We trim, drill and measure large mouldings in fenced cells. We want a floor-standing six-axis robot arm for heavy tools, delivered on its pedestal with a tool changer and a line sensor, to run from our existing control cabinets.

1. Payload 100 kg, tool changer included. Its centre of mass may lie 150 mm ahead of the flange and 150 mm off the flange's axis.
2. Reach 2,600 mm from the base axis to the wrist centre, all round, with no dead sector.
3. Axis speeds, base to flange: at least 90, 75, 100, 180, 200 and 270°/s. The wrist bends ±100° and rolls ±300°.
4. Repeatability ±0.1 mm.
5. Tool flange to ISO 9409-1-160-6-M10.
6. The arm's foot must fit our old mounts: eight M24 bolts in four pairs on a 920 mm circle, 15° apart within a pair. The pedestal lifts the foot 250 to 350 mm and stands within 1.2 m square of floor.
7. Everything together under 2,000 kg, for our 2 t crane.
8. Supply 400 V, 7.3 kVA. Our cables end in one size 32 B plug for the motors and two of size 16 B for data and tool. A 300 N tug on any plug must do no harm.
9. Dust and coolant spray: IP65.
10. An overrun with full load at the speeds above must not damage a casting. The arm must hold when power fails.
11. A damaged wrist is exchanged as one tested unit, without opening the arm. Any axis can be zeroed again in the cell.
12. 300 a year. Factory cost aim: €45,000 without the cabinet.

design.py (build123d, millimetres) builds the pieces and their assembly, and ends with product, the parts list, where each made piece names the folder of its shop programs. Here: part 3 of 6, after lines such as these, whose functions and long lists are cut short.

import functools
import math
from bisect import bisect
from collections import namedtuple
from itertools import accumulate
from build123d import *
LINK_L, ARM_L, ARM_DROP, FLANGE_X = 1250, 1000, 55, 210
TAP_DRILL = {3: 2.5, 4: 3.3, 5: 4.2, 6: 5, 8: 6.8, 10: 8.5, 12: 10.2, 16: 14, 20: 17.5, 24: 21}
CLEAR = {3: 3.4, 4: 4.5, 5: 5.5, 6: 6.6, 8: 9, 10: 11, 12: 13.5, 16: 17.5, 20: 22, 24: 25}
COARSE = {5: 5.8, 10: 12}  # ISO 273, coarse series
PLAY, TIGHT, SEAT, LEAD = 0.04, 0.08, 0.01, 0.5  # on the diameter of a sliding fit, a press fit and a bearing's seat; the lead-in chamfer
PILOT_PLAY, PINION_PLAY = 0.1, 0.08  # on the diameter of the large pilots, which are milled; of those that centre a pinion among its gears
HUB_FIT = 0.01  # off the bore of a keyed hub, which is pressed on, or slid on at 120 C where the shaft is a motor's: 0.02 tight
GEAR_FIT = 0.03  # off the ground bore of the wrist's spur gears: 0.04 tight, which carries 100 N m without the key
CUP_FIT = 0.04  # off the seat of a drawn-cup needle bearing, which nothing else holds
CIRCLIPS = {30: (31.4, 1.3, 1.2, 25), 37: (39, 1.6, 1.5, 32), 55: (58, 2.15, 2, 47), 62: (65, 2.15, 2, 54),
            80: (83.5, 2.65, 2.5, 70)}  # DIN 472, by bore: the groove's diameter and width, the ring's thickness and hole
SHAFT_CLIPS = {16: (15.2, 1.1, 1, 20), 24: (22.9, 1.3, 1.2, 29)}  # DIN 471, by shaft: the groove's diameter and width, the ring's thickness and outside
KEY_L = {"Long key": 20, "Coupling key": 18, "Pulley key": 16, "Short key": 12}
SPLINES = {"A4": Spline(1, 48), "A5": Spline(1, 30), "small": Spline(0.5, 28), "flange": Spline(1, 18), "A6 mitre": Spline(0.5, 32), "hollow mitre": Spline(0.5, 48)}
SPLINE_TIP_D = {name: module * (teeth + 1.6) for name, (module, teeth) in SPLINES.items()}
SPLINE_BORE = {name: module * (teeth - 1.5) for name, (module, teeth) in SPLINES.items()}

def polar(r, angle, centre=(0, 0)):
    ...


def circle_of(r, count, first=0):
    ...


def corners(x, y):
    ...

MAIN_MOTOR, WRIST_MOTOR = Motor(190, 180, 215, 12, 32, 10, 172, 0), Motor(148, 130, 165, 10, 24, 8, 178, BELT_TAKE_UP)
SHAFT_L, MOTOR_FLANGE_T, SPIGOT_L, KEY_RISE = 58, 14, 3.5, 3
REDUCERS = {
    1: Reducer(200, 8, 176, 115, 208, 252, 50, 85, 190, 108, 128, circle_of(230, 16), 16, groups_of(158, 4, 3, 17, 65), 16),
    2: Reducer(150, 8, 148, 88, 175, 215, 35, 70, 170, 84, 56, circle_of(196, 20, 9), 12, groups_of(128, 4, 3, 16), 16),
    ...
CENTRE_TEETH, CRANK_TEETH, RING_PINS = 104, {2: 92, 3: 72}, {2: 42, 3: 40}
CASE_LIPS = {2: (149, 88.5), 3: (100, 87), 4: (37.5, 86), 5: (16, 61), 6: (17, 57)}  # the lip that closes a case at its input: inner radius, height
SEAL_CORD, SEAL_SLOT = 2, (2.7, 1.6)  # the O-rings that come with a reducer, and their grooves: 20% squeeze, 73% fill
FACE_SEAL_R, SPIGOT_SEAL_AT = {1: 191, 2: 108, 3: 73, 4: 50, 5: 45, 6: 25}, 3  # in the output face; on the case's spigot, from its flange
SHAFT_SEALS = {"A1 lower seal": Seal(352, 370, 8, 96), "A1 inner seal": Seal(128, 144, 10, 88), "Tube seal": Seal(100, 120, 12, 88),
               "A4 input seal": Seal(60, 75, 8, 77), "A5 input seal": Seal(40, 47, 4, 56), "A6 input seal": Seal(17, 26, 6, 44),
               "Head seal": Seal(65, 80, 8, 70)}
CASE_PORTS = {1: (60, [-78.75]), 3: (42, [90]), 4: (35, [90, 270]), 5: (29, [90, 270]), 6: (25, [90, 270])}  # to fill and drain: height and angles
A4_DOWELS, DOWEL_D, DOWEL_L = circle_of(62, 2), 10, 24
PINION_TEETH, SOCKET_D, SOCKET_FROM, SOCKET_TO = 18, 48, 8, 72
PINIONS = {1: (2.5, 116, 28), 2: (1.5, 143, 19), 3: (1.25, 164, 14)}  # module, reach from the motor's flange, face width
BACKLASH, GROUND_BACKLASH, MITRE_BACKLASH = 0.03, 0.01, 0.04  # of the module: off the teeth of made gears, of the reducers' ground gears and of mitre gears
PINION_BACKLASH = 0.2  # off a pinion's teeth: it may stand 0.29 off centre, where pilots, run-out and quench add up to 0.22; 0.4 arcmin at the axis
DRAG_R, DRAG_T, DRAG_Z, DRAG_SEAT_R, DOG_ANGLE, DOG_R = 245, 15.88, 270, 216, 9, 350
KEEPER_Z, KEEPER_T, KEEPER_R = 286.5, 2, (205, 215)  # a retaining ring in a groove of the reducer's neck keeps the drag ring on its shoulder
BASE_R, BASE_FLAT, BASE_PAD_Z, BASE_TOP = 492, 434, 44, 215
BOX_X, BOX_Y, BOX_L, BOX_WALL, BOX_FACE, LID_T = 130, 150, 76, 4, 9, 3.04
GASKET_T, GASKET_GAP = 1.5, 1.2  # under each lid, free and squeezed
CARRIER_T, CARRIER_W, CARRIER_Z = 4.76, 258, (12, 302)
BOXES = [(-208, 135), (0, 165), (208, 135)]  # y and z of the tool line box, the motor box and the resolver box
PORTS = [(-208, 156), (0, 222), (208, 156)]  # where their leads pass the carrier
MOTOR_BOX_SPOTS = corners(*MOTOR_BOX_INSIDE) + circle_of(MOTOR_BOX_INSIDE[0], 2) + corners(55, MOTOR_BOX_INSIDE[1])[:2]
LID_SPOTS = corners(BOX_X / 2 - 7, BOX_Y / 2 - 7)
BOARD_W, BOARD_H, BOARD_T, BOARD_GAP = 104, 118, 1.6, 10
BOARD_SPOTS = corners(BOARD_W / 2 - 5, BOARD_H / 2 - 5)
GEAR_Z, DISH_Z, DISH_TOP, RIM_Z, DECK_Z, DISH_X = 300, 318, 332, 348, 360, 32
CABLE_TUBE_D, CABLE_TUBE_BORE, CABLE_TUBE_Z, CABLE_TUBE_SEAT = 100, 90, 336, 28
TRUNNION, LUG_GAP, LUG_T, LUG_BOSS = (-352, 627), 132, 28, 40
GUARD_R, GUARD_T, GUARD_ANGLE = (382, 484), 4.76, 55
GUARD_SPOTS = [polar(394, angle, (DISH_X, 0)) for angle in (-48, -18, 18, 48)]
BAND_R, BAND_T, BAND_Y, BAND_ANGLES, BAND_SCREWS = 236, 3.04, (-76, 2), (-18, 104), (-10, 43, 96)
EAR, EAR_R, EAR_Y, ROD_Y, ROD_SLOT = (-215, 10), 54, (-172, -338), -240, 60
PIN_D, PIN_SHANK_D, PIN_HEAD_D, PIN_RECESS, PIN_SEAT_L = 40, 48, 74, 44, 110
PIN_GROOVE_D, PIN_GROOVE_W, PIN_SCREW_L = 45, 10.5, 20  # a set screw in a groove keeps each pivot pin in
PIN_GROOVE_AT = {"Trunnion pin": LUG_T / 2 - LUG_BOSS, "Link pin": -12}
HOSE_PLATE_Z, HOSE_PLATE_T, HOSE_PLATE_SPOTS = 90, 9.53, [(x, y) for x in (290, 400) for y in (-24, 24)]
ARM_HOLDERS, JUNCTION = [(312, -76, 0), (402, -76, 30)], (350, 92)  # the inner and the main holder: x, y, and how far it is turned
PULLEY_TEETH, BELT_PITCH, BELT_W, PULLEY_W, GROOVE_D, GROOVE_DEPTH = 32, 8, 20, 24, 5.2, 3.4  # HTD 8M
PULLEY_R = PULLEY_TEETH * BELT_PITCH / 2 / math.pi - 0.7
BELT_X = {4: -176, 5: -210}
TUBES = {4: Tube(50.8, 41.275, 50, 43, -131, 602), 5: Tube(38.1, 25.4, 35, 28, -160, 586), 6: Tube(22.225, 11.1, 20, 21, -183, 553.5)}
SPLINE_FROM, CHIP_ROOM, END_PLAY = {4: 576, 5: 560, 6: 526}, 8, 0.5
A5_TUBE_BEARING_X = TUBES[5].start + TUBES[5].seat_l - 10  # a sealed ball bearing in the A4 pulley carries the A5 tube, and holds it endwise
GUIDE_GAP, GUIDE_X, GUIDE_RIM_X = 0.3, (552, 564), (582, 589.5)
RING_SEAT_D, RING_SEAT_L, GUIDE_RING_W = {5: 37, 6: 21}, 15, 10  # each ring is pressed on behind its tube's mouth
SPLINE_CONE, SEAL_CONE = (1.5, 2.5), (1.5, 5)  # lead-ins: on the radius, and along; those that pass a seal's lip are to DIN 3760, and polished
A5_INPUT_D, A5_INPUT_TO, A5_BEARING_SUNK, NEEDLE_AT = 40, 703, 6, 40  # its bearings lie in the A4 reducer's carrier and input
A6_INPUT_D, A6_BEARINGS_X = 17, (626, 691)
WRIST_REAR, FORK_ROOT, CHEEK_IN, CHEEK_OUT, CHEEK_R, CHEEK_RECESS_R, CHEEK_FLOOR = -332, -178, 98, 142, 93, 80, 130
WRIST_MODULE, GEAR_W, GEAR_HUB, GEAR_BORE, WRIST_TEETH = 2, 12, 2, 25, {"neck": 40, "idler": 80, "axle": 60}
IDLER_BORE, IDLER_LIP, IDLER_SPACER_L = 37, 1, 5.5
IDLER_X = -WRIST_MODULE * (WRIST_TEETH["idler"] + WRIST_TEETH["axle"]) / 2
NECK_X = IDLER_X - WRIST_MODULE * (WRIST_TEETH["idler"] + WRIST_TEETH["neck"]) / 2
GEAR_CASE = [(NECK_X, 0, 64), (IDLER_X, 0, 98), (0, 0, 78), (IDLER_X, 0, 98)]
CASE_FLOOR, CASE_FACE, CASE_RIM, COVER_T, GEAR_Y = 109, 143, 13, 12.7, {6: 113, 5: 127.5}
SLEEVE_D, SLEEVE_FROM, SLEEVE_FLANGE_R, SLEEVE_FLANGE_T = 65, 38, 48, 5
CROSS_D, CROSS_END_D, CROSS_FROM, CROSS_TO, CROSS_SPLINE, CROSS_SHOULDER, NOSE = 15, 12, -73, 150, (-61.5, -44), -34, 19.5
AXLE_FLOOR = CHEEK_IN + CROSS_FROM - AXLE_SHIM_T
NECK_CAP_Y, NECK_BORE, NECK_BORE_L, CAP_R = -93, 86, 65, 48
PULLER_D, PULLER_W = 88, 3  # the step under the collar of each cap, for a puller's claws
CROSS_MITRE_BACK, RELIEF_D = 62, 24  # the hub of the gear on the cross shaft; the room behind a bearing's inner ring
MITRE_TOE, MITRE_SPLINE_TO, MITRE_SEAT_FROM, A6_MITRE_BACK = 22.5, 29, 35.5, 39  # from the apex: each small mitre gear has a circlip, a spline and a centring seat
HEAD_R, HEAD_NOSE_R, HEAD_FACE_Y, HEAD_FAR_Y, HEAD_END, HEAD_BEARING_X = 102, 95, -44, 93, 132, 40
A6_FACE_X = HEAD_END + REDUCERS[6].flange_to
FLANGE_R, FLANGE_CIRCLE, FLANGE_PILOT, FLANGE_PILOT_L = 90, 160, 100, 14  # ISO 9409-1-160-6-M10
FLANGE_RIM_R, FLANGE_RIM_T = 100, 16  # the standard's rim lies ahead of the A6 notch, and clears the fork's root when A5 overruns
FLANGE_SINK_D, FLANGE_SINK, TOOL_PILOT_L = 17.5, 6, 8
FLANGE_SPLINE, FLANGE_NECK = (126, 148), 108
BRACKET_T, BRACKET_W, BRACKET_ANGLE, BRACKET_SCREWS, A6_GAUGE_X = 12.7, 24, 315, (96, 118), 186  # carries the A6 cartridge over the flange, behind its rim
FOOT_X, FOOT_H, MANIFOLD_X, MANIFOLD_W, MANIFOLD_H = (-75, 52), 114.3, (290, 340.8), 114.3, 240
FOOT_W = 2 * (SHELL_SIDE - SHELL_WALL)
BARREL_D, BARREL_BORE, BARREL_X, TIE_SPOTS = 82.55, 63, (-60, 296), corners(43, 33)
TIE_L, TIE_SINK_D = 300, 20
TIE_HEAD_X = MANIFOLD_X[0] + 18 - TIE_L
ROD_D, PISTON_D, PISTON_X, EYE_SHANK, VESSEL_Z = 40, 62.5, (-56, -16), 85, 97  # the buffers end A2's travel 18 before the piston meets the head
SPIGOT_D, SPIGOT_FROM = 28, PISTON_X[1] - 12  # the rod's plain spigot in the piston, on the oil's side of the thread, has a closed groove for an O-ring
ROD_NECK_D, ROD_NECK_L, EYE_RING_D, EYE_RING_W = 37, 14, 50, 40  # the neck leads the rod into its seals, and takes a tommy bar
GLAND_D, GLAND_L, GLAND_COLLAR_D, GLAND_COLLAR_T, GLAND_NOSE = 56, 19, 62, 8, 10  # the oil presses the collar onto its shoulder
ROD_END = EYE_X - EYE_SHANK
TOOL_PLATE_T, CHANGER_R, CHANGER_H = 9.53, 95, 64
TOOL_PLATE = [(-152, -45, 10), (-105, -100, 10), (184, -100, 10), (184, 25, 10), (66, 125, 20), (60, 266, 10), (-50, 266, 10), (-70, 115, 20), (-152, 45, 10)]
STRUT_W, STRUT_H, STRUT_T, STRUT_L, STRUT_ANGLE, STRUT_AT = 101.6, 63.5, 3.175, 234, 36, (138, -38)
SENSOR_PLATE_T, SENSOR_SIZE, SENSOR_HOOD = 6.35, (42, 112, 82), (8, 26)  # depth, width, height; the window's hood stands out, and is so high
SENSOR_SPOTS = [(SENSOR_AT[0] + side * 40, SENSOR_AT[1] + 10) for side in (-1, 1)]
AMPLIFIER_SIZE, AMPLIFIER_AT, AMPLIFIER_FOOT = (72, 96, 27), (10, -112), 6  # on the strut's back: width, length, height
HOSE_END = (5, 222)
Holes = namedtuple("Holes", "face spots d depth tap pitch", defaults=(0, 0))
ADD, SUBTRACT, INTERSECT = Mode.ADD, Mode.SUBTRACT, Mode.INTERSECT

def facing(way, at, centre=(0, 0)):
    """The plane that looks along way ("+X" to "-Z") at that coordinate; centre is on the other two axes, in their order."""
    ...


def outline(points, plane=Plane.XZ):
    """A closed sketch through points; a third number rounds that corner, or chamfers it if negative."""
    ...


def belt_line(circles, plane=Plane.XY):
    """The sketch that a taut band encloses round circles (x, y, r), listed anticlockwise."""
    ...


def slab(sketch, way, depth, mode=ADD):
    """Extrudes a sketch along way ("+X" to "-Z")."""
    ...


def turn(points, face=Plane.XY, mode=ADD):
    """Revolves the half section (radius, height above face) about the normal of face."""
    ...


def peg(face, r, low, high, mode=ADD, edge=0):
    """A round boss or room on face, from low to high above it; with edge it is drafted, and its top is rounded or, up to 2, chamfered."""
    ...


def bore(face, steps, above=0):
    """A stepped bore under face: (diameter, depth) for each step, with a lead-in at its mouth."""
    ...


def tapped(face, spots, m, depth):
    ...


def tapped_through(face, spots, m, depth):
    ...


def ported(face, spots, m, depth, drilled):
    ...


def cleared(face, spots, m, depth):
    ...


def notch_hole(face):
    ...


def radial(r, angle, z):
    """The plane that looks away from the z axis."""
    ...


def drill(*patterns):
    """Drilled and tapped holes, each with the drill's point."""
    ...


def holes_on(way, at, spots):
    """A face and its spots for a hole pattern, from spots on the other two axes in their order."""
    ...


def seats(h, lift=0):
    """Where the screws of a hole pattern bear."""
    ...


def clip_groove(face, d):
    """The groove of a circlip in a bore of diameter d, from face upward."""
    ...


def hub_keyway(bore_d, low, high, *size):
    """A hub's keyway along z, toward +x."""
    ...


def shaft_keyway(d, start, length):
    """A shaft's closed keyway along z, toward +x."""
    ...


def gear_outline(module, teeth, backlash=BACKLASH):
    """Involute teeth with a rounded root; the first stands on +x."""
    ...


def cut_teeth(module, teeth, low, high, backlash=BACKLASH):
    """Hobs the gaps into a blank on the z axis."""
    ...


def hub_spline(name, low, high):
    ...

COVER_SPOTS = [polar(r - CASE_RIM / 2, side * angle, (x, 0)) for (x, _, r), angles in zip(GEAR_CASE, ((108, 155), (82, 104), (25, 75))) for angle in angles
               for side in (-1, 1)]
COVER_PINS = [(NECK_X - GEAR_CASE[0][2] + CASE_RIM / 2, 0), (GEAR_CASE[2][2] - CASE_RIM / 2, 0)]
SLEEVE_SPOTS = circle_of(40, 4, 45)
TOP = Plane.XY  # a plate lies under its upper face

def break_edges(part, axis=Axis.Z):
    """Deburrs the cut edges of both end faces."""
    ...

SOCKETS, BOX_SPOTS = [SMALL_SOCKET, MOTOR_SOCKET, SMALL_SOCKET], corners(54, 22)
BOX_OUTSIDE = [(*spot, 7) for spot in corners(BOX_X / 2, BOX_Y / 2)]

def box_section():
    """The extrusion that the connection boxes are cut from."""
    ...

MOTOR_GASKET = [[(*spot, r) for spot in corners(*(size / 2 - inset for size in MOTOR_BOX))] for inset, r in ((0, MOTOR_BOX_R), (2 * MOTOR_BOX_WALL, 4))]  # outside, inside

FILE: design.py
def make_motor_box_gasket():
    with BuildPart() as part:
        slab(outline(MOTOR_GASKET[0], TOP), "-Z", GASKET_T)
        slab(outline(MOTOR_GASKET[1], TOP), "-Z", GASKET_T, SUBTRACT)
        drill(cleared(TOP, MOTOR_BOX_SPOTS, 6, GASKET_T))
    return part.part


def make_box_lid(spots=()):
    with BuildPart() as part:
        slab(outline(BOX_OUTSIDE, TOP), "-Z", LID_T)
        drill(cleared(TOP, LID_SPOTS, 5, LID_T), cleared(TOP, spots, 3, LID_T))
    return part.part


def make_lid_gasket():
    with BuildPart() as part:
        slab(box_section(), "-Z", GASKET_T)
        drill(cleared(TOP, LID_SPOTS, 5, GASKET_T))
    return part.part


def make_board_lid():
    return make_box_lid(BOARD_SPOTS)


CARRIER_BEND, CARRIER_STEP, CARRIER_WING = 6, (240, 116), (-347, -309)  # the wings end at the drum
CARRIER_SPOTS = [(y + b, z + a) for y, z in BOXES[::2] for a, b in BOX_SPOTS] + [(y, BOXES[1][1] + z) for y, z in MOTOR_BOX_SPOTS]
CARRIER_FOOT = [(y, 32) for y in (-150, -50, 50, 150)]
CARRIER_OPENINGS = [*(([spot], socket.port) for spot, socket in zip(PORTS, SOCKETS)), (CARRIER_SPOTS, CLEAR[6]), (CARRIER_FOOT, CLEAR[10])]


def make_box_carrier():
    back, (low, high), (step_y, step_z) = -BASE_FLAT - CARRIER_T, CARRIER_Z, CARRIER_STEP
    inside = CARRIER_W - CARRIER_T
    with BuildPart() as part:
        half = [(back, CARRIER_W, CARRIER_BEND + CARRIER_T), (-300, CARRIER_W), (-300, inside), (-BASE_FLAT, inside, CARRIER_BEND)]
        slab(outline(half + [(x, -y, *r) for x, y, *r in half[::-1]], facing("+Z", low)), "+Z", high - low)
        for side in (-1, 1):
            slab(outline([(side * step_y, 0), (side * 300, 0), (side * 300, step_z), (side * step_y, step_z)], facing("+X", back - 1)), "+X", 200, SUBTRACT)
        slab(outline([(CARRIER_WING[0], step_z), (CARRIER_WING[1], high), (-290, high), (-290, step_z)], facing("-Y", 300)), "-Y", 600, SUBTRACT)
        for spots, d in CARRIER_OPENINGS:
            drill(Holes(*holes_on("-X", back, spots), d, CARRIER_T + 1))
    return part.part


def make_resolver_board():
    with BuildPart() as part:
        slab(outline(corners(BOARD_W / 2, BOARD_H / 2), Plane.XY), "+Z", BOARD_T)
        drill(Holes(facing("+Z", BOARD_T), BOARD_SPOTS, 3.2, 3))
    return part.part


def make_guard_plate():
    inner, outer = GUARD_R
    with BuildPart() as part:
        revolve(outline([(inner, 0), (outer, 0), (outer, -GUARD_T), (inner, -GUARD_T)]).rotate(Axis.Z, -GUARD_ANGLE), Axis.Z, 2 * GUARD_ANGLE)
        fillet(part.edges().filter_by(Axis.Z), 8)
        break_edges(part)
        drill(cleared(TOP, [(x - DISH_X, y) for x, y in GUARD_SPOTS], 8, GUARD_T))
    return part.part


def make_guard_band():
    first, last = BAND_ANGLES
    with BuildPart() as part:
        revolve(outline([(BAND_R, -BAND_Y[0]), (BAND_R + BAND_T, -BAND_Y[0]), (BAND_R + BAND_T, -BAND_Y[1]), (BAND_R, -BAND_Y[1])]).rotate(Axis.Z, first),
                Axis.Z, last - first)
        break_edges(part)
        for angle in BAND_SCREWS:
            drill(cleared(Plane((*polar(BAND_R + BAND_T + 0.5, angle), 9), z_dir=(*polar(1, angle), 0)), [(0, 0)], 6, BAND_T + 1))
    return part.part


HOLDER_STEP = 34
HOSE_PLATE_HOLES = tapped_through(TOP, [polar(HOLDER_STEP, angle + side, (x, y)) for x, y, angle in ARM_HOLDERS for side in (-90, 90)], 8, HOSE_PLATE_T)
JUNCTION_SPOTS = [(-40, 30), (40, 30)]
JUNCTION_CLEAR = cleared(TOP, [(JUNCTION[0] + x, JUNCTION[1] + y) for x, y in JUNCTION_SPOTS], 6, HOSE_PLATE_T)


def make_hose_plate():
    with BuildPart() as part:
        slab(outline([(274, -124, 8), (440, -124, 8), (440, -60, 20), (416, -10, 20), (416, 146, 8), (274, 146, 8)], TOP), "-Z", HOSE_PLATE_T)
        drill(HOSE_PLATE_HOLES, cleared(TOP, HOSE_PLATE_SPOTS, 8, HOSE_PLATE_T), JUNCTION_CLEAR)
    return part.part


TOOL_SPOTS, HOSE_END_SPOTS = circle_of(FLANGE_CIRCLE / 2, 6), [(-41, 0), (41, 0)]
TOOL_PIN = Holes(TOP, [(0, FLANGE_CIRCLE / 2)], 10, TOOL_PLATE_T + 3)
AMPLIFIER_SPOTS = [(0, side * (AMPLIFIER_SIZE[1] / 2 + 8)) for side in (-1, 1)]
AMPLIFIER_HOLES = tapped_through(facing("+X", STRUT_H / 2, AMPLIFIER_AT), AMPLIFIER_SPOTS, 4, STRUT_T)
SENSOR_HOLES = tapped_through(TOP, SENSOR_SPOTS, 5, SENSOR_PLATE_T)


def make_tool_plate():
    with BuildPart() as part:
        slab(outline(TOOL_PLATE, TOP), "-Z", TOOL_PLATE_T)
        break_edges(part)
        peg(TOP, FLANGE_PILOT / 2 + 0.5, -TOOL_PLATE_T, 0, SUBTRACT)
        drill(cleared(TOP, TOOL_SPOTS, 10, TOOL_PLATE_T), TOOL_PIN, cleared(TOP, [(HOSE_END[0] + x, HOSE_END[1] + y) for x, y in HOSE_END_SPOTS], 6,
                TOOL_PLATE_T))
    return part.part


def make_sensor_strut():
    with BuildPart() as part:
        slab(outline([(*spot, 4) for spot in corners(STRUT_H / 2, STRUT_W / 2)], facing("+Z", 60)), "-Z", STRUT_L + 140)
        slab(outline([(*spot, 4 - STRUT_T) for spot in corners(STRUT_H / 2 - STRUT_T, STRUT_W / 2 - STRUT_T)], facing("+Z", 60)), "-Z", STRUT_L + 140, SUBTRACT)
        sine, cosine = polar(1, STRUT_ANGLE)[::-1]
        split(bisect_by=Plane((0, 0, 0), z_dir=(sine, 0, cosine)), keep=Keep.BOTTOM)
        split(bisect_by=Plane((0, 0, -STRUT_L), z_dir=(cosine, 0, -sine)), keep=Keep.BOTTOM)
        drill(AMPLIFIER_HOLES)
    return part.part


def make_sensor_plate():
    with BuildPart() as part:
        slab(outline([(-56, 58, 4), (-56, -63, 4), (56, -63, 4), (56, 58, 4)], TOP), "-Z", SENSOR_PLATE_T)
        drill(SENSOR_HOLES)
    return part.part


COVER_BEARING = [(28 - SEAT, 7), (RELIEF_D, 8)]
COVER_SEATS = {NECK_X: COVER_BEARING, IDLER_X: [(20 + SEAT + PLAY, 7.5)], 0: COVER_BEARING}  # two bearings and the idler pin
COVER_PLUGS = ported(facing("+Z", COVER_T), [(IDLER_X + 40, z) for z in (-55, 55)], 16, COVER_T + 3, COVER_T + 5)
COVER_PIN_HOLES = Holes(facing("-Z", 0), COVER_PINS, 5, 8)


def make_gear_cover():
    with BuildPart() as part:
        slab(belt_line(GEAR_CASE), "+Z", COVER_T)
        chamfer(part.faces().sort_by(Axis.Z)[-1].edges(), 2)
        for x, steps in COVER_SEATS.items():
            bore(facing("-Z", 0, (x, 0)), steps)
        drill(cleared(facing("+Z", COVER_T), COVER_SPOTS, 5, COVER_T), COVER_PLUGS, COVER_PIN_HOLES)
    return part.part


# ---------------------------------------------------------------- turned pieces: half sections (radius, height)

def stepped(outside, inside=()):
    """The half section of a turned piece from steps (diameter, from, to), with its ends chamfered unless they are coned."""
    rim = [(d / 2, z) for d, low, high in outside for z in (low, high)]
    (r0, z0), (r1, z1) = rim[0], rim[-1]
    if rim[0] != rim[1]:
        rim[:1] = [(r0 - LEAD, z0), (r0, z0 + LEAD)]
    if rim[-1] != rim[-2]:
        rim[-1:] = [(r1, z1 - LEAD), (r1 - LEAD, z1)]
    hole = [(d / 2, z) for d, low, high in inside or [(0, z0, z1)] for z in (low, high)]
    if hole[0][0] and hole[0] != hole[1]:
        hole[:1] = [(hole[0][0] + LEAD, z0), (hole[0][0], z0 + LEAD)]
    if hole[-1][0] and hole[-1] != hole[-2]:
        hole[-1:] = [(hole[-1][0], z1 - LEAD), (hole[-1][0] + LEAD, z1)]
    return list(dict.fromkeys(rim + hole[::-1]))


def coned(d, tip, to, cone):
    """The steps of a land of diameter d between tip and to, which begins at tip with a cone; for a hole, cone widens it by a negative amount."""
    full = tip + math.copysign(cone[1], to - tip)
    steps = [(d - 2 * cone[0], tip, tip), (d, min(full, to), max(full, to))]
    return steps if to > tip else steps[::-1]

def pinion_section(axis):
    module, reach, width = PINIONS[axis]
    root, floor = module * (PINION_TEETH - 2.5) - 1, -SHAFT_L - 4
    return stepped([(module * (PINION_TEETH + 2), -reach, width - reach), (root, width - reach, -SOCKET_TO), (SOCKET_D, -SOCKET_TO, -SOCKET_FROM)],
                   [(0, -reach, floor), (MAIN_MOTOR.shaft - HUB_FIT, floor, -SOCKET_FROM)])


def pulley_section(hub, bores):
    (d, *seat), *reliefs = bores
    return stepped([*hub, (2 * PULLEY_R + 7, -3, 0), (2 * PULLEY_R, 0, PULLEY_W)], [(d - HUB_FIT, *seat), *reliefs])


def tube_section(axis):
    """The A4 tube ends in a spline; the two inside it end in splined sockets."""
    stock, hole, seat, seat_l, start, end = TUBES[axis]
    rear, spline_from = (seat + SEAT, start, start + seat_l), SPLINE_FROM[axis]
    if axis == 4:
        return stepped([rear, (stock, start + seat_l, spline_from - 14), *coned(SPLINE_TIP_D["A4"], end, spline_from - 14, SPLINE_CONE)], [(hole, start, end)])
    return stepped([rear, (stock, start + seat_l, end - RING_SEAT_L), (RING_SEAT_D[axis], end - RING_SEAT_L, end)],
                   [(hole, start, spline_from - CHIP_ROOM), *coned(SPLINE_BORE[HUB_SPLINES[axis]], end, spline_from - CHIP_ROOM, SPLINE_MOUTH)])


def mitre_end(spline, d, apex, way, to):
    """The steps of a shaft's end that carries a small mitre gear: its spline, then its seat of diameter d as far as to."""
    nose, seat = apex + way * NOSE, apex + way * MITRE_SEAT_FROM
    return [(SPLINE_TIP_D[spline], *sorted((nose, seat))), (d + SEAT, *sorted((seat, to)))][::way]


def mitre_spline(spline, apex, way):
    module, teeth = SPLINES[spline]
    return spline, *sorted((apex + way * NOSE, apex + way * MITRE_SPLINE_TO)), module * (teeth - 3), apex + way * MITRE_SEAT_FROM


HUB_SPLINES, SPLINE_MOUTH = {5: "A5", 6: "small"}, (-SPLINE_CONE[0], SPLINE_CONE[1])
A5_INPUT_SHOULDER, A6_INPUT_SHOULDER = 602, TUBES[6].end - END_PLAY
A6_SEAL_CONE = (A6_INPUT_D + SEAT - SPLINE_TIP_D["small"]) / 2, 3.5  # the A6 tube's mouth stops on that cone
HOB_CONES = {"Hollow shaft": (1.5, 2), "Flange shaft": (4, 4)}  # lead the bearing on, and clear the hob
NECK_APEX = ARM_L + NECK_X
A5_COLLAR_X, A6_SEAL = ARM_L + WRIST_REAR - A5_BEARING_SUNK - 12, SHAFT_SEALS["A6 input seal"]
A6_SEAL_X = ARM_L + WRIST_REAR - A6_SEAL.at - A6_SEAL.width
TRUNNION_SHANK, LINK_SHANK = LUG_GAP + LUG_BOSS - FOOT_W / 2 - 0.2, ROD_Y - EYE_RING_W / 2 - EAR_Y[1] - PIN_RECESS
SHAFT_SPLINES = {  # spline, from, to; and the relief that the hob runs out in: diameter, to
    "A4 shaft": [("A4", SPLINE_FROM[4], TUBES[4].end, 45, SPLINE_FROM[4] - 14)], "A5 input shaft": [("A5", SPLINE_FROM[5], 584, 27, A5_INPUT_SHOULDER)],
    "A6 input shaft": [("small", SPLINE_FROM[6] + 2, 544, 12, A6_INPUT_SHOULDER), mitre_spline("A6 mitre", NECK_APEX, -1)],
    "Cross shaft": [("small", *CROSS_SPLINE, 12, CROSS_SHOULDER)], "Hollow shaft": [mitre_spline("hollow mitre", 0, 1)],
    "Flange shaft": [("flange", *FLANGE_SPLINE, 15, FLANGE_NECK), mitre_spline("A6 mitre", 0, 1)]}
MITRE_CLIPS = {"A6 input shaft": (16, NECK_APEX - MITRE_TOE), "Flange shaft": (16, MITRE_TOE - SHAFT_CLIPS[16][1]), "Hollow shaft": (24, MITRE_TOE - SHAFT_CLIPS[24][1])}  # size, from
MITRE_CLIP_GROOVES = {name: (SHAFT_CLIPS[size][0], low, low + SHAFT_CLIPS[size][1]) for name, (size, low) in MITRE_CLIPS.items()}
PULLEY_CLIP_Z, A5_PULLEY_NOSE = (BELT_X[axis] + PULLEY_W / 2 - A5_TUBE_BEARING_X for axis in (4, 5))  # the rear face of the A5 tube's bearing, in each shaft pulley
SECTIONS = {
    "Cable tube": stepped([*coned(CABLE_TUBE_D, -160, -4, (2.25, 7)), (106, -4, 0), (CABLE_TUBE_D + TIGHT, 0, CABLE_TUBE_SEAT)], [(CABLE_TUBE_BORE, -160, CABLE_TUBE_SEAT)]),
    "Shaft guide": stepped([(162, GUIDE_X[0], GUIDE_RIM_X[0]), (2 * REDUCERS[4].spigot_r + PILOT_PLAY + TIGHT, *GUIDE_RIM_X)],
                           [*coned(TUBES[4].stock + 2 * GUIDE_GAP, *GUIDE_X, (-3, 4)), (150, GUIDE_X[1], GUIDE_RIM_X[1])]),
    **{f"A{axis} guide ring": stepped([(TUBES[axis - 1].hole - 2 * GUIDE_GAP, 0, GUIDE_RING_W)], [(d - TIGHT / 2, 0, GUIDE_RING_W)]) for axis, d in RING_SEAT_D.items()},
    **{f"A{axis} pinion": pinion_section(axis) for axis in PINIONS},
    "A4 motor pulley": pulley_section([(50, -48, -3)], [(24, -48, -2), (32, -2, PULLEY_W)]),
    "A5 motor pulley": pulley_section([(50, -14, -3)], [(24, -14, PULLEY_W)]),
    "A4 shaft pulley": pulley_section([(58, -60, -56), (70, -56, -3)],
                                      [(50, -60, -32), (55 - SEAT, -32, -17), (58, -17, PULLEY_W)]),  # its nose bears on the inner ring only
    "A5 shaft pulley": pulley_section([(41, A5_PULLEY_NOSE, A5_PULLEY_NOSE + 4), (52, A5_PULLEY_NOSE + 4, -3)], [(35, A5_PULLEY_NOSE, -38), (44, -38, PULLEY_W)]),
    **{f"A{axis} shaft": tube_section(axis) for axis in TUBES},
    "A5 input shaft": stepped([*coned(SPLINE_TIP_D["A5"], SPLINE_FROM[5], A5_INPUT_SHOULDER, SPLINE_CONE), *coned(A5_INPUT_D + SEAT, A5_INPUT_SHOULDER, A5_COLLAR_X - 10, SEAL_CONE),
                               (45, A5_COLLAR_X - 10, A5_COLLAR_X), (A5_INPUT_D + SEAT, A5_COLLAR_X, A5_INPUT_TO)],
                              [(20, SPLINE_FROM[5], A6_SEAL_X), (A6_SEAL.outside, A6_SEAL_X, A6_BEARINGS_X[0]), (30 - SEAT, A6_BEARINGS_X[0], A5_INPUT_TO)]),
    "A6 input shaft": stepped([*coned(SPLINE_TIP_D["small"], SPLINE_FROM[6] + 2, A6_INPUT_SHOULDER, SPLINE_CONE),
                               *coned(A6_INPUT_D + SEAT, A6_INPUT_SHOULDER, A6_BEARINGS_X[0] + 7, A6_SEAL_CONE),
                               (20, A6_BEARINGS_X[0] + 7, A6_BEARINGS_X[1]), *mitre_end("A6 mitre", A6_INPUT_D, NECK_APEX, -1, A6_BEARINGS_X[1])]),
    "Bearing sleeve": stepped([*coned(SLEEVE_D, SLEEVE_FROM, CASE_FLOOR, SEAL_CONE), (2 * SLEEVE_FLANGE_R, CASE_FLOOR, CASE_FLOOR + SLEEVE_FLANGE_T)],
                              [(55 - SEAT, SLEEVE_FROM, SLEEVE_FROM + 13), (48, SLEEVE_FROM + 13, GEAR_Y[6] - 13),
                               (55 - SEAT, GEAR_Y[6] - 13, CASE_FLOOR + SLEEVE_FLANGE_T)]),
    "Hollow shaft": stepped([*mitre_end("hollow mitre", GEAR_BORE, 0, 1, SLEEVE_FROM), *coned(30 + SEAT, SLEEVE_FROM, GEAR_Y[6], HOB_CONES["Hollow shaft"]),
                             (GEAR_BORE + SEAT, GEAR_Y[6], GEAR_Y[6] + GEAR_HUB + GEAR_W)], [(16.5, NOSE, GEAR_Y[6] + GEAR_HUB + GEAR_W)]),
    "Cross shaft": stepped([(CROSS_END_D + SEAT, CROSS_FROM, CROSS_SPLINE[0]), (SPLINE_TIP_D["small"], CROSS_SPLINE[0], CROSS_SHOULDER),
                            (CROSS_D + SEAT, CROSS_SHOULDER, GEAR_Y[5]), (GEAR_BORE + SEAT, GEAR_Y[5], CASE_FACE - 1.5), (18, CASE_FACE - 1.5, CASE_FACE),
                            (CROSS_D + SEAT, CASE_FACE, CROSS_TO)]),
    "Flange shaft": stepped([*mitre_end("A6 mitre", A6_INPUT_D, 0, 1, HEAD_BEARING_X), *coned(30 + SEAT, HEAD_BEARING_X, HEAD_BEARING_X + 16, HOB_CONES["Flange shaft"]),
                             (36, HEAD_BEARING_X + 16, 62), (26, 62, FLANGE_NECK), (SPLINE_TIP_D["flange"], FLANGE_NECK, FLANGE_SPLINE[1])]),
    "Idler pin": stepped([(20 + TIGHT / 2, CHEEK_IN + 1, CASE_FLOOR), (25, CASE_FLOOR, GEAR_Y[6] + IDLER_LIP), (20 + SEAT, GEAR_Y[6] + IDLER_LIP, CROSS_TO)]),
    **{f"{kind.title()} gear": stepped([(36, 0, GEAR_HUB), (WRIST_MODULE * (WRIST_TEETH[kind] + 2), GEAR_HUB, GEAR_HUB + GEAR_W)],
                                       [(GEAR_BORE - GEAR_FIT, 0, GEAR_HUB + GEAR_W)]) for kind in ("neck", "axle")},
    "Idler gear": stepped([(48, 0, GEAR_HUB), (WRIST_MODULE * (WRIST_TEETH["idler"] + 2), GEAR_HUB, GEAR_HUB + GEAR_W)],
                          [(33, 0, IDLER_LIP), (IDLER_BORE - SEAT, IDLER_LIP, GEAR_HUB + GEAR_W)]),
    "Neck cap": stepped([(NECK_BORE + TIGHT, -28, 0), (PULLER_D, 0, PULLER_W), (2 * CAP_R, PULLER_W, 6)], [(28 - SEAT, -28, -20), (RELIEF_D, -20, -19), (0, -19, 6)]),
    "Cheek cap": stepped([(50 + TIGHT, -38, 0), (PULLER_D, 0, PULLER_W), (2 * CAP_R, PULLER_W, 11)], [(36, -38, -4), (0, -4, 11)]),
    "Tool flange": stepped([(140, -3, 4), (2 * FLANGE_R, 4, FLANGE_X - A6_FACE_X - FLANGE_RIM_T),
                            (2 * FLANGE_RIM_R, FLANGE_X - A6_FACE_X - FLANGE_RIM_T, FLANGE_X - A6_FACE_X)], [(2 * REDUCERS[6].out_r + PLAY, -3, 0), (0, 0, 24),
            (FLANGE_PILOT, 24, FLANGE_X - A6_FACE_X)]),
    "Trunnion pin": stepped([(PIN_D + SEAT, -TRUNNION_SHANK - 28, -TRUNNION_SHANK), (PIN_SHANK_D - PLAY, -TRUNNION_SHANK, 0), (76, 0, 8)]),
    "Link pin": stepped([(PIN_D - PLAY, 3 - PIN_SEAT_L, -LINK_SHANK - EYE_RING_W), (PIN_D + SEAT, -LINK_SHANK - EYE_RING_W, -LINK_SHANK),
                         (PIN_SHANK_D - PLAY, -LINK_SHANK, 0), (56, 0, 30)]),
    "Barrel": stepped([(BARREL_D, *BARREL_X)], [(BARREL_BORE + 2, BARREL_X[0], BARREL_X[0] + 1), (BARREL_BORE, BARREL_X[0] + 5, BARREL_X[1])]),
    "Piston": stepped([(PISTON_D, *PISTON_X)], [(TAP_DRILL[24], PISTON_X[0], SPIGOT_FROM), *coned(SPIGOT_D, PISTON_X[1], SPIGOT_FROM, (-0.75, 2))]),
    "Piston rod": stepped([(24, PISTON_X[0] + 2, SPIGOT_FROM), *coned(SPIGOT_D - PLAY, SPIGOT_FROM, PISTON_X[1], (0.5, 0.5)),
                           (ROD_D - 0.06, PISTON_X[1], ROD_END - ROD_NECK_L - 6), (ROD_NECK_D, ROD_END - ROD_NECK_L, ROD_END),
                           (24, ROD_END, ROD_END + 34)]),
    "Rod gland": stepped([(GLAND_COLLAR_D - 0.5, -GLAND_L - GLAND_COLLAR_T, -GLAND_L), (GLAND_D + TIGHT, -GLAND_L, GLAND_NOSE)],
                         [(ROD_D + 0.06, -GLAND_L - GLAND_COLLAR_T, 7), (46, 7, GLAND_NOSE)])}
# Grooves: diameter, from, to. The piston's are to ISO 7425-1 and ISO 10766, the gland's to ISO 5597 and ISO 6195
PISTON_MIDDLE = sum(PISTON_X) / 2
PISTON_GROOVE = (52, PISTON_MIDDLE - 2.1, PISTON_MIDDLE + 2.1)
GUIDE_W, GUIDE_T = 4, 1.55
GUIDE_GROOVES = [(BARREL_BORE - 2 * GUIDE_T, PISTON_MIDDLE + off - GUIDE_W / 2, PISTON_MIDDLE + off + GUIDE_W / 2) for off in (-12, 12)]
GLAND_GROOVE, WIPER_GROOVE, GLAND_OUTER_GROOVE = (48, -8, -1.7), (48, 3, 7), (51, -15, -11)
PISTON_HOLES = Holes(facing("-Z", PISTON_X[0]), circle_of(21, 2), 6, 8)  # for a pin spanner
TOMMY_HOLE = Holes(radial(ROD_NECK_D / 2, 0, ROD_END - ROD_NECK_L / 2), [(0, 0)], 8, ROD_NECK_D + 1)
PULLER_HOLES = {name: tapped(facing("+Z", max(z for _, z in SECTIONS[name])), [(0, 0)], 12, 18) for name in PIN_GROOVE_AT}
PIN_GROOVES = {name: (PIN_GROOVE_D, at - PIN_GROOVE_W / 2, at + PIN_GROOVE_W / 2) for name, at in PIN_GROOVE_AT.items()}
IDLER_CLIP_Z = IDLER_LIP + 9
ROD_RELIEFS = [(20, SPIGOT_FROM - 6, SPIGOT_FROM), (20, ROD_END, ROD_END + 6)]
SPIGOT_GROOVE = (SPIGOT_D - 4.6, SPIGOT_FROM + 3, SPIGOT_FROM + 7)  # for a cord of 3: 23% squeeze, 77% fill
HUB_KEYWAYS = {  # bore, from, to, width, rise
    **{f"A{axis} pinion": (MAIN_MOTOR.shaft, -50, -SOCKET_FROM, MAIN_MOTOR.key, KEY_RISE) for axis in PINIONS},
    "A4 motor pulley": (24, -48, -2, WRIST_MOTOR.key, KEY_RISE), "A5 motor pulley": (24, -14, PULLEY_W, WRIST_MOTOR.key, KEY_RISE),
    "A4 shaft pulley": (50, -60, -32), "A5 shaft pulley": (35, A5_PULLEY_NOSE, -38), "Neck gear": (GEAR_BORE, 0, GEAR_HUB + GEAR_W),
    "Axle gear": (GEAR_BORE, 0, GEAR_HUB + GEAR_W)}
SHAFT_KEYWAYS = {  # diameter, from, length
    **{f"A{axis} shaft": [(TUBES[axis].seat, TUBES[axis].start + inset, KEY_L[kind])] for axis, inset, kind in ((4, 3, "Long key"), (5, 1, "Pulley key"), (6, 1.5, "Coupling key"))},
    "A5 input shaft": [(A5_INPUT_D, ARM_L + WRIST_REAR + 4, KEY_L["Long key"])],
    "Hollow shaft": [(GEAR_BORE, GEAR_Y[6] + 1, KEY_L["Short key"])],
    "Cross shaft": [(GEAR_BORE, GEAR_Y[5] + 1, KEY_L["Short key"])]}
A6_CLIP_X = A6_BEARINGS_X[1] + 7
SLEEVE_HOLES = cleared(facing("+Z", CASE_FLOOR + SLEEVE_FLANGE_T), SLEEVE_SPOTS, 5, SLEEVE_FLANGE_T)
SLEEVE_SINK = 11.2
FLANGE_FACE = facing("+Z", FLANGE_X - A6_FACE_X)
FLANGE_HOLES = {"tool": tapped(FLANGE_FACE, circle_of(FLANGE_CIRCLE / 2, 6, 30), 10, 19), "pin": Holes(FLANGE_FACE, [(FLANGE_CIRCLE / 2, 0)], 10, 12),
                "carrier": cleared(FLANGE_FACE.offset(-FLANGE_PILOT_L), REDUCERS[6].out_spots, 10, 24),
                "notch": notch_hole(radial(FLANGE_R, BRACKET_ANGLE, A6_GAUGE_X - A6_FACE_X))}
FLANGE_SINKS = FLANGE_HOLES["carrier"]._replace(d=FLANGE_SINK_D, depth=FLANGE_SINK)  # keep the heads clear of the tool's pilot


def turned(name):
    """Revolves a piece's section and cuts its keyways."""
    turn(SECTIONS[name])
    if name in HUB_KEYWAYS:
        hub_keyway(*HUB_KEYWAYS[name])
    for keyway in SHAFT_KEYWAYS.get(name, ()):
        shaft_keyway(*keyway)


def groove(d, low, high, to_d):
    turn([(d / 2, low), (to_d / 2, low), (to_d / 2, high), (d / 2, high)], mode=SUBTRACT)


def make_turned(name):
    with BuildPart() as part:
        turned(name)
    return part.part


def hob_relief(spline, low, high, d, to):
    """The groove beside a spline: diameter, from, to."""
    return (d, high, to) if to > high else (d, to, low)


def make_splined_shaft(name):
    with BuildPart() as part:
        turned(name)
        for spline, low, high, *relief in SHAFT_SPLINES[name]:
            groove(*hob_relief(spline, low, high, *relief), SPLINE_TIP_D[spline] + 1)
            cut_teeth(*SPLINES[spline], low, high)
        if name in MITRE_CLIPS:
            groove(*MITRE_CLIP_GROOVES[name], MITRE_CLIPS[name][0] + 2)
        if name == "A5 input shaft":
            clip_groove(facing("+Z", A6_CLIP_X), 30)
    return part.part


def chip_room(axis):
    """The groove that a socket's broach runs out in: diameter, from, to."""
    return SPLINE_TIP_D[HUB_SPLINES[axis]] + 1.2, SPLINE_FROM[axis] - CHIP_ROOM, SPLINE_FROM[axis]


def make_socket_shaft(axis):
    with BuildPart() as part:
        turned(f"A{axis} shaft")
        groove(*chip_room(axis), TUBES[axis].hole)
        hub_spline(HUB_SPLINES[axis], SPLINE_FROM[axis], TUBES[axis].end)
    return part.part


def make_pivot_pin(name):
    with BuildPart() as part:
        turned(name)
        groove(*PIN_GROOVES[name], PIN_SHANK_D + 2)
        drill(PULLER_HOLES[name])
    return part.part


def make_pinion(axis):
    module, reach, width = PINIONS[axis]
    with BuildPart() as part:
        turned(f"A{axis} pinion")
        groove(MAIN_MOTOR.shaft - 2, -SHAFT_L - 4, -50, MAIN_MOTOR.shaft + 8)  # the broach's run-out
        cut_teeth(module, PINION_TEETH, -reach, width - reach, PINION_BACKLASH / module)
    return part.part


def make_wrist_gear(kind):
    with BuildPart() as part:
        turned(f"{kind.title()} gear")
        cut_teeth(WRIST_MODULE, WRIST_TEETH[kind], GEAR_HUB, GEAR_HUB + GEAR_W)
        if kind == "idler":
            clip_groove(facing("+Z", IDLER_CLIP_Z), IDLER_BORE)
    return part.part


def make_pulley(name):
    with BuildPart() as part:
        turned(name)
        with BuildSketch():
            with PolarLocations(PULLEY_R - GROOVE_DEPTH + GROOVE_D / 2 + 2, PULLEY_TEETH):
                SlotCenterToCenter(4, GROOVE_D)
        extrude(amount=PULLEY_W, mode=SUBTRACT)
        if name == "A4 shaft pulley":
            clip_groove(facing("+Z", PULLEY_CLIP_Z), 55)
    return part.part


def make_bearing_sleeve():
    with BuildPart() as part:
        turned("Bearing sleeve")
        drill(SLEEVE_HOLES)
        for at in seats(SLEEVE_HOLES):
            turn([(0, 0), (SLEEVE_SINK / 2, 0), (0, -SLEEVE_SINK / 2)], Plane(at), SUBTRACT)
    return part.part


def make_tool_flange():
    with BuildPart() as part:
        turned("Tool flange")
        drill(*FLANGE_HOLES.values())
        for at in seats(FLANGE_SINKS):
            peg(Plane(at), FLANGE_SINK_D / 2, -FLANGE_SINK, 0, SUBTRACT)
    return part.part


def make_piston():
    with BuildPart() as part:
        turned("Piston")
        for each in (PISTON_GROOVE, *GUIDE_GROOVES):
            groove(*each, PISTON_D + 2)
        drill(PISTON_HOLES)
        peg(Plane.XY, 12, *PISTON_X, SUBTRACT)  # M24
    return part.part


def make_piston_rod():
    with BuildPart() as part:
        turned("Piston rod")
        for each in (*ROD_RELIEFS, SPIGOT_GROOVE):
            groove(*each, 30)
        drill(TOMMY_HOLE)
    return part.part


def make_rod_gland():
    with BuildPart() as part:
        turned("Rod gland")
        groove(*GLAND_GROOVE, 30)
        groove(*WIPER_GROOVE, 30)
        groove(*GLAND_OUTER_GROOVE, 60)
    return part.part


# ---------------------------------------------------------------- the counterbalance's blocks

FOOT_HOLES = {"ties": cleared(facing("+X", FOOT_X[1]), TIE_SPOTS, 12, FOOT_X[1] - FOOT_X[0]),
              "vent": ported(facing("-X", FOOT_X[0]), [(0, 0)], 10, BARREL_X[0] - FOOT_X[0] + 2, BARREL_X[0] - FOOT_X[0] + 4),
              **{way: tapped(*holes_on(way, int(way[0] + "1") * FOOT_W / 2, [(-46, -42), (-46, 42)]), 6, 13) for way in ("-Y", "+Y")}}
TRUNNION_SEAT = [(80 - SEAT, 28), (68, 30)]
GALLERY_X, GAUGE_Z, SEAL_GROOVE = 308, VESSEL_Z - 12, (68, 76, 2.4)
MANIFOLD_HOLES = {
    "ties": tapped(facing("-X", MANIFOLD_X[0]), TIE_SPOTS, 12, 24),
    **{way: ported(facing(way, int(way[0] + "1") * MANIFOLD_H / 2, (GALLERY_X, 0)), [(0, 0)], 10, 11, MANIFOLD_H / 2 - 24) for way in ("+Z", "-Z")},
    "vessels": ported(facing("-X", MANIFOLD_X[0]), [(0, -VESSEL_Z), (0, VESSEL_Z)], 16, 15, 20),
    "gauge": ported(facing("+X", MANIFOLD_X[1]), [(0, -GAUGE_Z), (0, GAUGE_Z)], 10, 12, 32)}


def make_cylinder_foot():
    with BuildPart() as part:
        slab(outline(corners(FOOT_W / 2, FOOT_H / 2), facing("+X", FOOT_X[0])), "+X", FOOT_X[1] - FOOT_X[0])
        bore(facing("+X", FOOT_X[1]), [(BARREL_D + 0.2, FOOT_X[1] - BARREL_X[0])])
        for way in ("-Y", "+Y"):
            bore(facing(way, int(way[0] + "1") * FOOT_W / 2), TRUNNION_SEAT)
        for spot in TIE_SPOTS:
            peg(facing("-X", TIE_HEAD_X, spot), TIE_SINK_D / 2, 0, TIE_HEAD_X - FOOT_X[0], SUBTRACT)
        drill(*FOOT_HOLES.values())
    return part.part


def make_cylinder_head():
    with BuildPart() as part:
        slab(outline(corners(MANIFOLD_W / 2, MANIFOLD_H / 2), facing("+X", MANIFOLD_X[0])), "+X", MANIFOLD_X[1] - MANIFOLD_X[0])
        bore(facing("-X", MANIFOLD_X[0]), [(BARREL_D + 0.2, BARREL_X[1] - MANIFOLD_X[0]), (GLAND_COLLAR_D, MANIFOLD_X[1] - GLAND_L - MANIFOLD_X[0]),
                                           (GLAND_D, MANIFOLD_X[1] - MANIFOLD_X[0])])
        bore(facing("-X", MANIFOLD_X[1] - GLAND_L), [(GLAND_D, GLAND_L)])
        inner, outer, depth = SEAL_GROOVE
        turn([(inner / 2, 0), (outer / 2, 0), (outer / 2, -depth), (inner / 2, -depth)], facing("-X", BARREL_X[1]), SUBTRACT)
        drill(*MANIFOLD_HOLES.values())
    return part.part


# ---------------------------------------------------------------- bought units, to their catalogue sizes

def ring(inner_d, outer_d, low, high, mode=ADD):
    turn([(inner_d / 2, low), (outer_d / 2, low), (outer_d / 2, high), (inner_d / 2, high)], mode=mode)


@functools.cache
def make_ring(inner_d, outer_d, low, high):
    with BuildPart() as part:
        ring(inner_d, outer_d, low, high)
    return part.part


SOCKET_SPOT = {"power": 48, "signal": -48}  # the motors' sockets look along +y


@functools.cache
def make_motor_housing(m):
    half, spots = m.square / 2, circle_of(m.circle / 2, 4, 45)
    with BuildPart() as part:
        slab(outline([(*spot, 16) for spot in corners(half, half)], Plane.XY), "+Z", m.length)
        flute = spots[0][0] - m.screw - 1 - m.travel
        for sx, sy in corners(1, 1):
            slab(outline([(sx * flute, sy * flute, m.screw + 1), (sx * (half + 30), sy * (flute - 8)), (sx * (flute - 8), sy * (half + 30))],
                         facing("+Z", MOTOR_FLANGE_T)), "+Z", m.length, SUBTRACT)
        slab(Face(Wire.make_circle(m.square), [outline(corners(half - 1.5, half - 1.5), Plane.XY).outer_wire()]).moved(Pos(0, 0, m.length - 46)), "+Z", 2,
             SUBTRACT)
        peg(Plane.XY, m.spigot / 2, -SPIGOT_L, 0)
        peg(facing("+Z", m.length), 33, 0, 26, edge=4)
        for x in SOCKET_SPOT.values():
            peg(facing("+Z", m.length, (x, -10)), 13, 0, 14)
            peg(facing("+Y", -26, (x, m.length + 15)), 13.5, 0, 56, edge=2)
        room = m.square - 34
        turn([(0, -SPIGOT_L), (m.shaft / 2 + 0.5, -SPIGOT_L), (m.shaft / 2 + 0.5, 2), (31, 2), (31, 18), (room / 2, 18), (room / 2, m.length - 20),
              (31, m.length - 20), (31, m.length - 4),
              (26, m.length - 4), (26, m.length + 20), (0, m.length + 20)], mode=SUBTRACT)
        with BuildSketch():
            with Locations(*spots):
                SlotOverall(CLEAR[m.screw] + 2 * m.travel, CLEAR[m.screw]) if m.travel else Circle(CLEAR[m.screw] / 2)
        extrude(amount=MOTOR_FLANGE_T + 1, mode=SUBTRACT)
    return part.part


@functools.cache
def make_motor_stator(m):
    room, end = m.square - 34, m.length - 56
    with BuildPart() as part:
        ring(0.62 * room, room, 36, end - 16)
        for low in (20, end - 16):
            turn([(0.33 * room, low, 5), (0.47 * room, low, 5), (0.47 * room, low + 16, 5), (0.33 * room, low + 16, 5)])
    return part.part


@functools.cache
def make_motor_rotor(m):
    front, rear = 18.05, m.length - 52.05  # its shoulders
    with BuildPart() as part:
        turn(stepped([(m.shaft + SEAT, -SHAFT_L, front), (m.shaft + 6, front, 36), (0.62 * (m.square - 34) - 2, 36, m.length - 72),
                      (m.shaft + 6, m.length - 72, rear), (m.shaft, rear, m.length - 4), (16, m.length - 4, m.length + 18)]))
        slab(outline([(0, -m.key / 2), (m.shaft / 2 + KEY_RISE, -m.key / 2), (m.shaft / 2 + KEY_RISE, m.key / 2), (0, m.key / 2)], facing("+Z", -48)), "+Z", 36)
    return part.part


def make_motor_brake(m):
    return make_ring(m.shaft + 0.1, m.square - 34, m.length - 52, m.length - 22)


def make_motor_bearing(m):
    return make_ring(m.shaft + 0.05, 62, 0, 16)


def make_resolver(m):
    return make_ring(16.5, 52, m.length, m.length + 16)


def races(g):
    """A reducer's main bearings: their outside radius, their width, and where each begins."""
    width = round((g.flange_to - g.out_l) / 4)
    return min(g.core_r + 12, g.spigot_r - 2), width, (g.out_l + 5, g.flange_to - width)


def crank_spots(axis):
    return circle_of(PINIONS[axis][0] * (CRANK_TEETH[axis] + PINION_TEETH) / 2, 3, 0)


def carrier_holes(axis):
    g = REDUCERS[axis]
    face, spots = facing("-Z", 0), g.out_spots
    return cleared(face, spots, g.out_screw, g.length) if axis == 1 else tapped(face, spots, g.out_screw, round(1.95 * g.out_screw))


def case_holes(axis):
    g = REDUCERS[axis]
    holes = cleared(facing("-Z", g.flange_from), g.case_spots, g.case_screw, g.flange_to - g.flange_from)
    return holes._replace(d=COARSE[g.case_screw]) if axis == 3 else holes


def case_ports(axis):
    """The ports that lead to the room between a reducer's main bearings."""
    g, (z, angles) = REDUCERS[axis], CASE_PORTS.get(axis, (0, []))
    r = g.flange_r if z > g.flange_from else g.neck_r
    return [ported(radial(r, angle, z), [(0, 0)], 10, 10, r - g.core_r) for angle in angles]


def seal_seat(name, to):
    """The bore that a shaft seal lies in, open up to that height."""
    peg(Plane.XY, SHAFT_SEALS[name].outside / 2, SHAFT_SEALS[name].at, to, SUBTRACT)


def make_reducer_case(axis):
    g = REDUCERS[axis]
    race_r, width, (first, second) = races(g)
    neck = [(g.neck_r, g.out_l + 1), (g.neck_r, g.flange_from)] if g.neck_r < g.flange_r else [(race_r, g.flange_from)]
    with BuildPart() as part:
        turn([(race_r, g.out_l + 1)] * (len(neck) - 1) + [*neck, (g.flange_r, g.flange_from, 1), (g.flange_r, g.flange_to, 1), (g.spigot_r, g.flange_to),
                                                          (g.spigot_r, g.spigot_to - 1), (g.spigot_r - 1, g.spigot_to),
              (g.core_r + 1, g.spigot_to), (g.core_r + 1, g.flange_to), (race_r, g.flange_to), (race_r, second), (g.core_r + 3, second),
              (g.core_r + 3, first + width), (race_r, first + width)])
        with BuildSketch(facing("+Z", first + width + 1)):
            with PolarLocations(g.core_r + 3, RING_PINS.get(axis, 40)):
                Circle(2.5)
        extrude(amount=second - first - width - 2)
        if axis in CASE_LIPS:
            lip_r, top = CASE_LIPS[axis]
            ring(2 * lip_r, 2 * g.core_r + 6, g.spigot_to - 3, g.spigot_to)
            ring(2 * lip_r, 2 * lip_r + 8, g.spigot_to - 3, top)
        if axis == 1:  # the seat of its lower seal, the shoulder that the drag ring lies on, and the groove of its keeper
            seal_seat("A1 lower seal", g.spigot_to)
            ring(2 * g.neck_r - 2, 2 * DRAG_SEAT_R, GEAR_Z - DRAG_Z, g.flange_from)
            ring(2 * KEEPER_R[0], 2 * KEEPER_R[1], GEAR_Z - KEEPER_Z - KEEPER_T - 0.15, GEAR_Z - KEEPER_Z, SUBTRACT)
        middle = g.flange_to + SPIGOT_SEAL_AT
        ring(2 * (g.spigot_r - SEAL_SLOT[1]), 2 * g.spigot_r + 2, middle - SEAL_SLOT[0] / 2, middle + SEAL_SLOT[0] / 2, SUBTRACT)
        drill(case_holes(axis), *case_ports(axis))
    return part.part


def make_reducer_carrier(axis):
    g = REDUCERS[axis]
    _, width, (first, second) = races(g)
    with BuildPart() as part:
        turn([(g.bore / 2, 0), (g.out_r - 1, 0), (g.out_r, 1), (g.out_r, g.out_l), (g.core_r, g.out_l), (g.core_r, g.length), (g.bore / 2, g.length)])
        for z in (first + width + 1, (first + width + second) / 2, second - 1):  # the two lobed discs
            ring(2 * g.core_r - 5, 2 * g.core_r + 2, z - 0.5, z + 0.5, SUBTRACT)
        for spot in crank_spots(axis) if axis in CRANK_TEETH else ():
            turn([(0, 0), (14.025, 0), (14.025, first + width), (19, first + width), (19, second), (14.025, second), (14.025, g.length), (0, g.length)],
                 facing("+Z", 0, spot), SUBTRACT)
        if axis in CASE_LIPS and g.length > g.spigot_to - 4:
            ring(2 * CASE_LIPS[axis][0] - 4, 2 * g.core_r + 2, g.spigot_to - 4, g.length, SUBTRACT)
        if axis == 1:
            seal_seat("A1 inner seal", g.length)
        if axis == 4:  # the seat of the A5 input shaft's bearing, and the wrist's dowels
            ring(56, g.bore + 2, A5_BEARING_SUNK + 12, A5_BEARING_SUNK + 16)
            clip_groove(facing("-Z", A5_BEARING_SUNK), g.bore)
            with BuildSketch():
                with Locations(*A4_DOWELS):
                    SlotOverall(DOWEL_D + 1, DOWEL_D + PLAY)  # radial slots: the pilot centres the wrist, the dowels only clock it
            extrude(amount=DOWEL_L / 2 + 1, mode=SUBTRACT)
        if axis > 4:  # room for its input's collar
            ring(g.bore - 2, g.bore + 10, g.spigot_to - 8, g.length, SUBTRACT)
        if axis == 5:  # the cheek cap centres it
            bore(facing("-Z", 0), [(50 + TIGHT + PLAY, 8)])
        ring(2 * FACE_SEAL_R[axis] - SEAL_SLOT[0], 2 * FACE_SEAL_R[axis] + SEAL_SLOT[0], 0, SEAL_SLOT[1], SUBTRACT)
        drill(carrier_holes(axis))
    return part.part


def make_main_bearing(axis):
    race_r, width, _ = races(REDUCERS[axis])
    return make_ring(2 * REDUCERS[axis].core_r + 0.05, 2 * race_r, 0, width)


def make_spigot_seal(axis):
    return make_o_ring(2 * REDUCERS[axis].spigot_r - SEAL_SLOT[1] - SEAL_CORD, SEAL_CORD)


def make_face_seal(axis):
    return make_o_ring(2 * FACE_SEAL_R[axis] - SEAL_CORD, SEAL_CORD)


def make_shaft_seal(name):
    """Its lip and its outside are drawn as they are before fitting."""
    shaft, outside, width, low = SHAFT_SEALS[name]
    outer, lip, wall = outside / 2 + (0.15 if outside > 50 else 0.1), shaft / 2 - 0.3, (outside - shaft) / 10
    with BuildPart() as part:
        turn([(r, low + z) for r, z in [(outer, 0), (outer, width), (lip + wall, width), (lip + wall, width / 2), (lip, width / 4), (lip + wall, width / 12),
                                        (lip + 2 * wall, width / 12), (lip + 2 * wall, width - wall), (outer - wall, width - wall), (outer - wall, 0)]])
    return part.part


def make_lip_seal(axis):
    g = REDUCERS[axis]
    return make_ring(2 * g.core_r + 0.05, 2 * races(g)[0], g.out_l + 2, g.out_l + 5)


@functools.cache
def make_crank(axis):
    g, (module, _, face) = REDUCERS[axis], PINIONS[axis]
    _, width, (first, second) = races(g)
    low, high, middle = g.length + 2, g.length + face - 2, (first + width + second) / 2
    with BuildPart() as part:
        slab(facing("+Z", low) * gear_outline(module, CRANK_TEETH[axis], GROUND_BACKLASH), "+Z", high - low)
        ring(40, module * CRANK_TEETH[axis] - 30, high - 2, high, SUBTRACT)
        peg(Plane.XY, 14, 6, high + 1)
        for side, z in ((1, (first + width + 0.1, middle)), (-1, (middle, second - 0.1))):
            peg(facing("+Z", 0, (1.5 * side, 0)), 17, *z)
    return part.part


def make_reducer_input(axis):
    g = REDUCERS[axis]
    with BuildPart() as part:
        if axis == 1:
            slab(facing("+Z", -30) * gear_outline(PINIONS[1][0], CENTRE_TEETH, GROUND_BACKLASH), "+Z", 24)
            ring(150, 226, -30, -22, SUBTRACT)
            peg(Plane.XY, g.bore / 2 - 0.025, -6, 100)
            peg(Plane.XY, CABLE_TUBE_D / 2 + 1, -30, 100, SUBTRACT)
            seal_seat("Tube seal", 100)
        elif axis == 4:  # it holds the A5 input shaft's needle bearing and seal
            turn(stepped([(g.bore - 0.05, 30, g.length), (SHAFT_SEALS["A4 input seal"].shaft, g.length, 90)],
                         [(47 - CUP_FIT, 30, 60), (42, 60, 64), *coned(SPLINE_BORE["A4"], 90, 64, SPLINE_MOUTH)]))
            hub_spline("A4", 64, 90)
        else:  # a collar on each side of its case's lip holds it endwise; the socket of A5 is blind, and its floor is the axle shaft's inward stop
            inner, outer = g.spigot_to - 3.05, g.spigot_to + 0.05
            spline, floor, end = ("small", AXLE_FLOOR, outer + 2) if axis == 5 else ("flange", 20, 60)
            turn(stepped([(g.bore - 0.05, 20, inner - 4), (g.bore + 8, inner - 4, inner), (g.bore - 0.05, inner, outer), (g.bore + 8, outer, end)],
                         [(0, 20, floor)] * (axis == 5) + [(SPLINE_BORE[spline], floor, end)]))
            hub_spline(spline, floor, end)
    return part.part

@functools.cache
def make_mitre_gear(size, bore_d, back, shifted, spline=None):
    """A straight mitre gear with its apex at the origin, keyed or splined, with a plain seat behind the spline if its bore is larger; shifted: a gap, not a tooth, stands on +x."""
    module, teeth, width = size
    cone, virtual = module * teeth / math.sqrt(2), teeth * math.sqrt(2)
    toe, hub_r = 1 - width / cone, bore_d / 2 + 5
    spot = lambda h, f=1: (f * (cone + h) / math.sqrt(2), f * (cone - h) / math.sqrt(2))
    involute = lambda r: math.tan(a := math.acos(min(cone * math.cos(math.radians(20)) / r, 1))) - a
    half_gap = lambda r: (math.pi / 2 + MITRE_BACKLASH) / virtual - involute(cone) + involute(r)
    flank = [(r * math.cos(half_gap(r)) - cone, r * math.sin(half_gap(r))) for r in (cone + k * module for k in (-1.25, -0.5, 0.3, 1.2))]
    ends = [Wire.make_polygon([(spot(h, f)[0], w * f, spot(h, f)[1]) for h, w in flank + [(h, -w) for h, w in flank[::-1]]]) for f in (toe - 0.05, 1.05)]
    gap, front, heel = Solid.make_loft(ends, ruled=True), spot(-1.5 * module, toe), spot(-1.5 * module)
    with BuildPart() as part:
        turn([((bore_d - HUB_FIT) / 2, front[1]), front, spot(module, toe), spot(module), heel, (hub_r, heel[1]), (hub_r, back),
              ((bore_d - HUB_FIT) / 2, back)])
        add([gap.rotate(Axis.Z, 360 * (k + (0 if shifted else 0.5)) / teeth) for k in range(teeth)], mode=SUBTRACT)
        if spline and bore_d > SPLINE_BORE[spline]:
            ring(SPLINE_BORE[spline], bore_d + 2, front[1], MITRE_SPLINE_TO)
        hub_spline(spline, 0, MITRE_SPLINE_TO if bore_d > SPLINE_BORE[spline] else back) if spline else hub_keyway(bore_d, 0, back)
    return part.part


BEARINGS = {"6001": (12, 28, 8), "6902": (15, 28, 7), "6903": (17, 30, 7), "6904": (20, 37, 9), "6006": (30, 55, 13), "6907": (35, 55, 10), "6206": (30, 62, 16),
            "6908": (40, 62, 12), "6010": (50, 80, 16), "6913": (65, 90, 13), "2208": (40, 80, 28)}


def make_inner_ring(size):
    d, outer, width = BEARINGS[size]
    return make_ring(d, d + 0.32 * (outer - d), 0, width)


def make_outer_ring(size):
    d, outer, width = BEARINGS[size]
    return make_ring(d + 0.32 * (outer - d) + 0.1, outer, 0, width)


@functools.cache
def make_circlip(d):
    groove_d, _, thickness, hole = CIRCLIPS[d]
    with BuildPart() as part:
        revolve(outline([(hole / 2, 0), (groove_d / 2, 0), (groove_d / 2, thickness), (hole / 2, thickness)]), Axis.Z, 335)
    return part.part


def make_drag_ring_keeper():
    inner, outer = KEEPER_R
    with BuildPart() as part:
        revolve(outline([(inner, 0), (outer, 0), (outer, KEEPER_T), (inner, KEEPER_T)]), Axis.Z, 356)
    return part.part
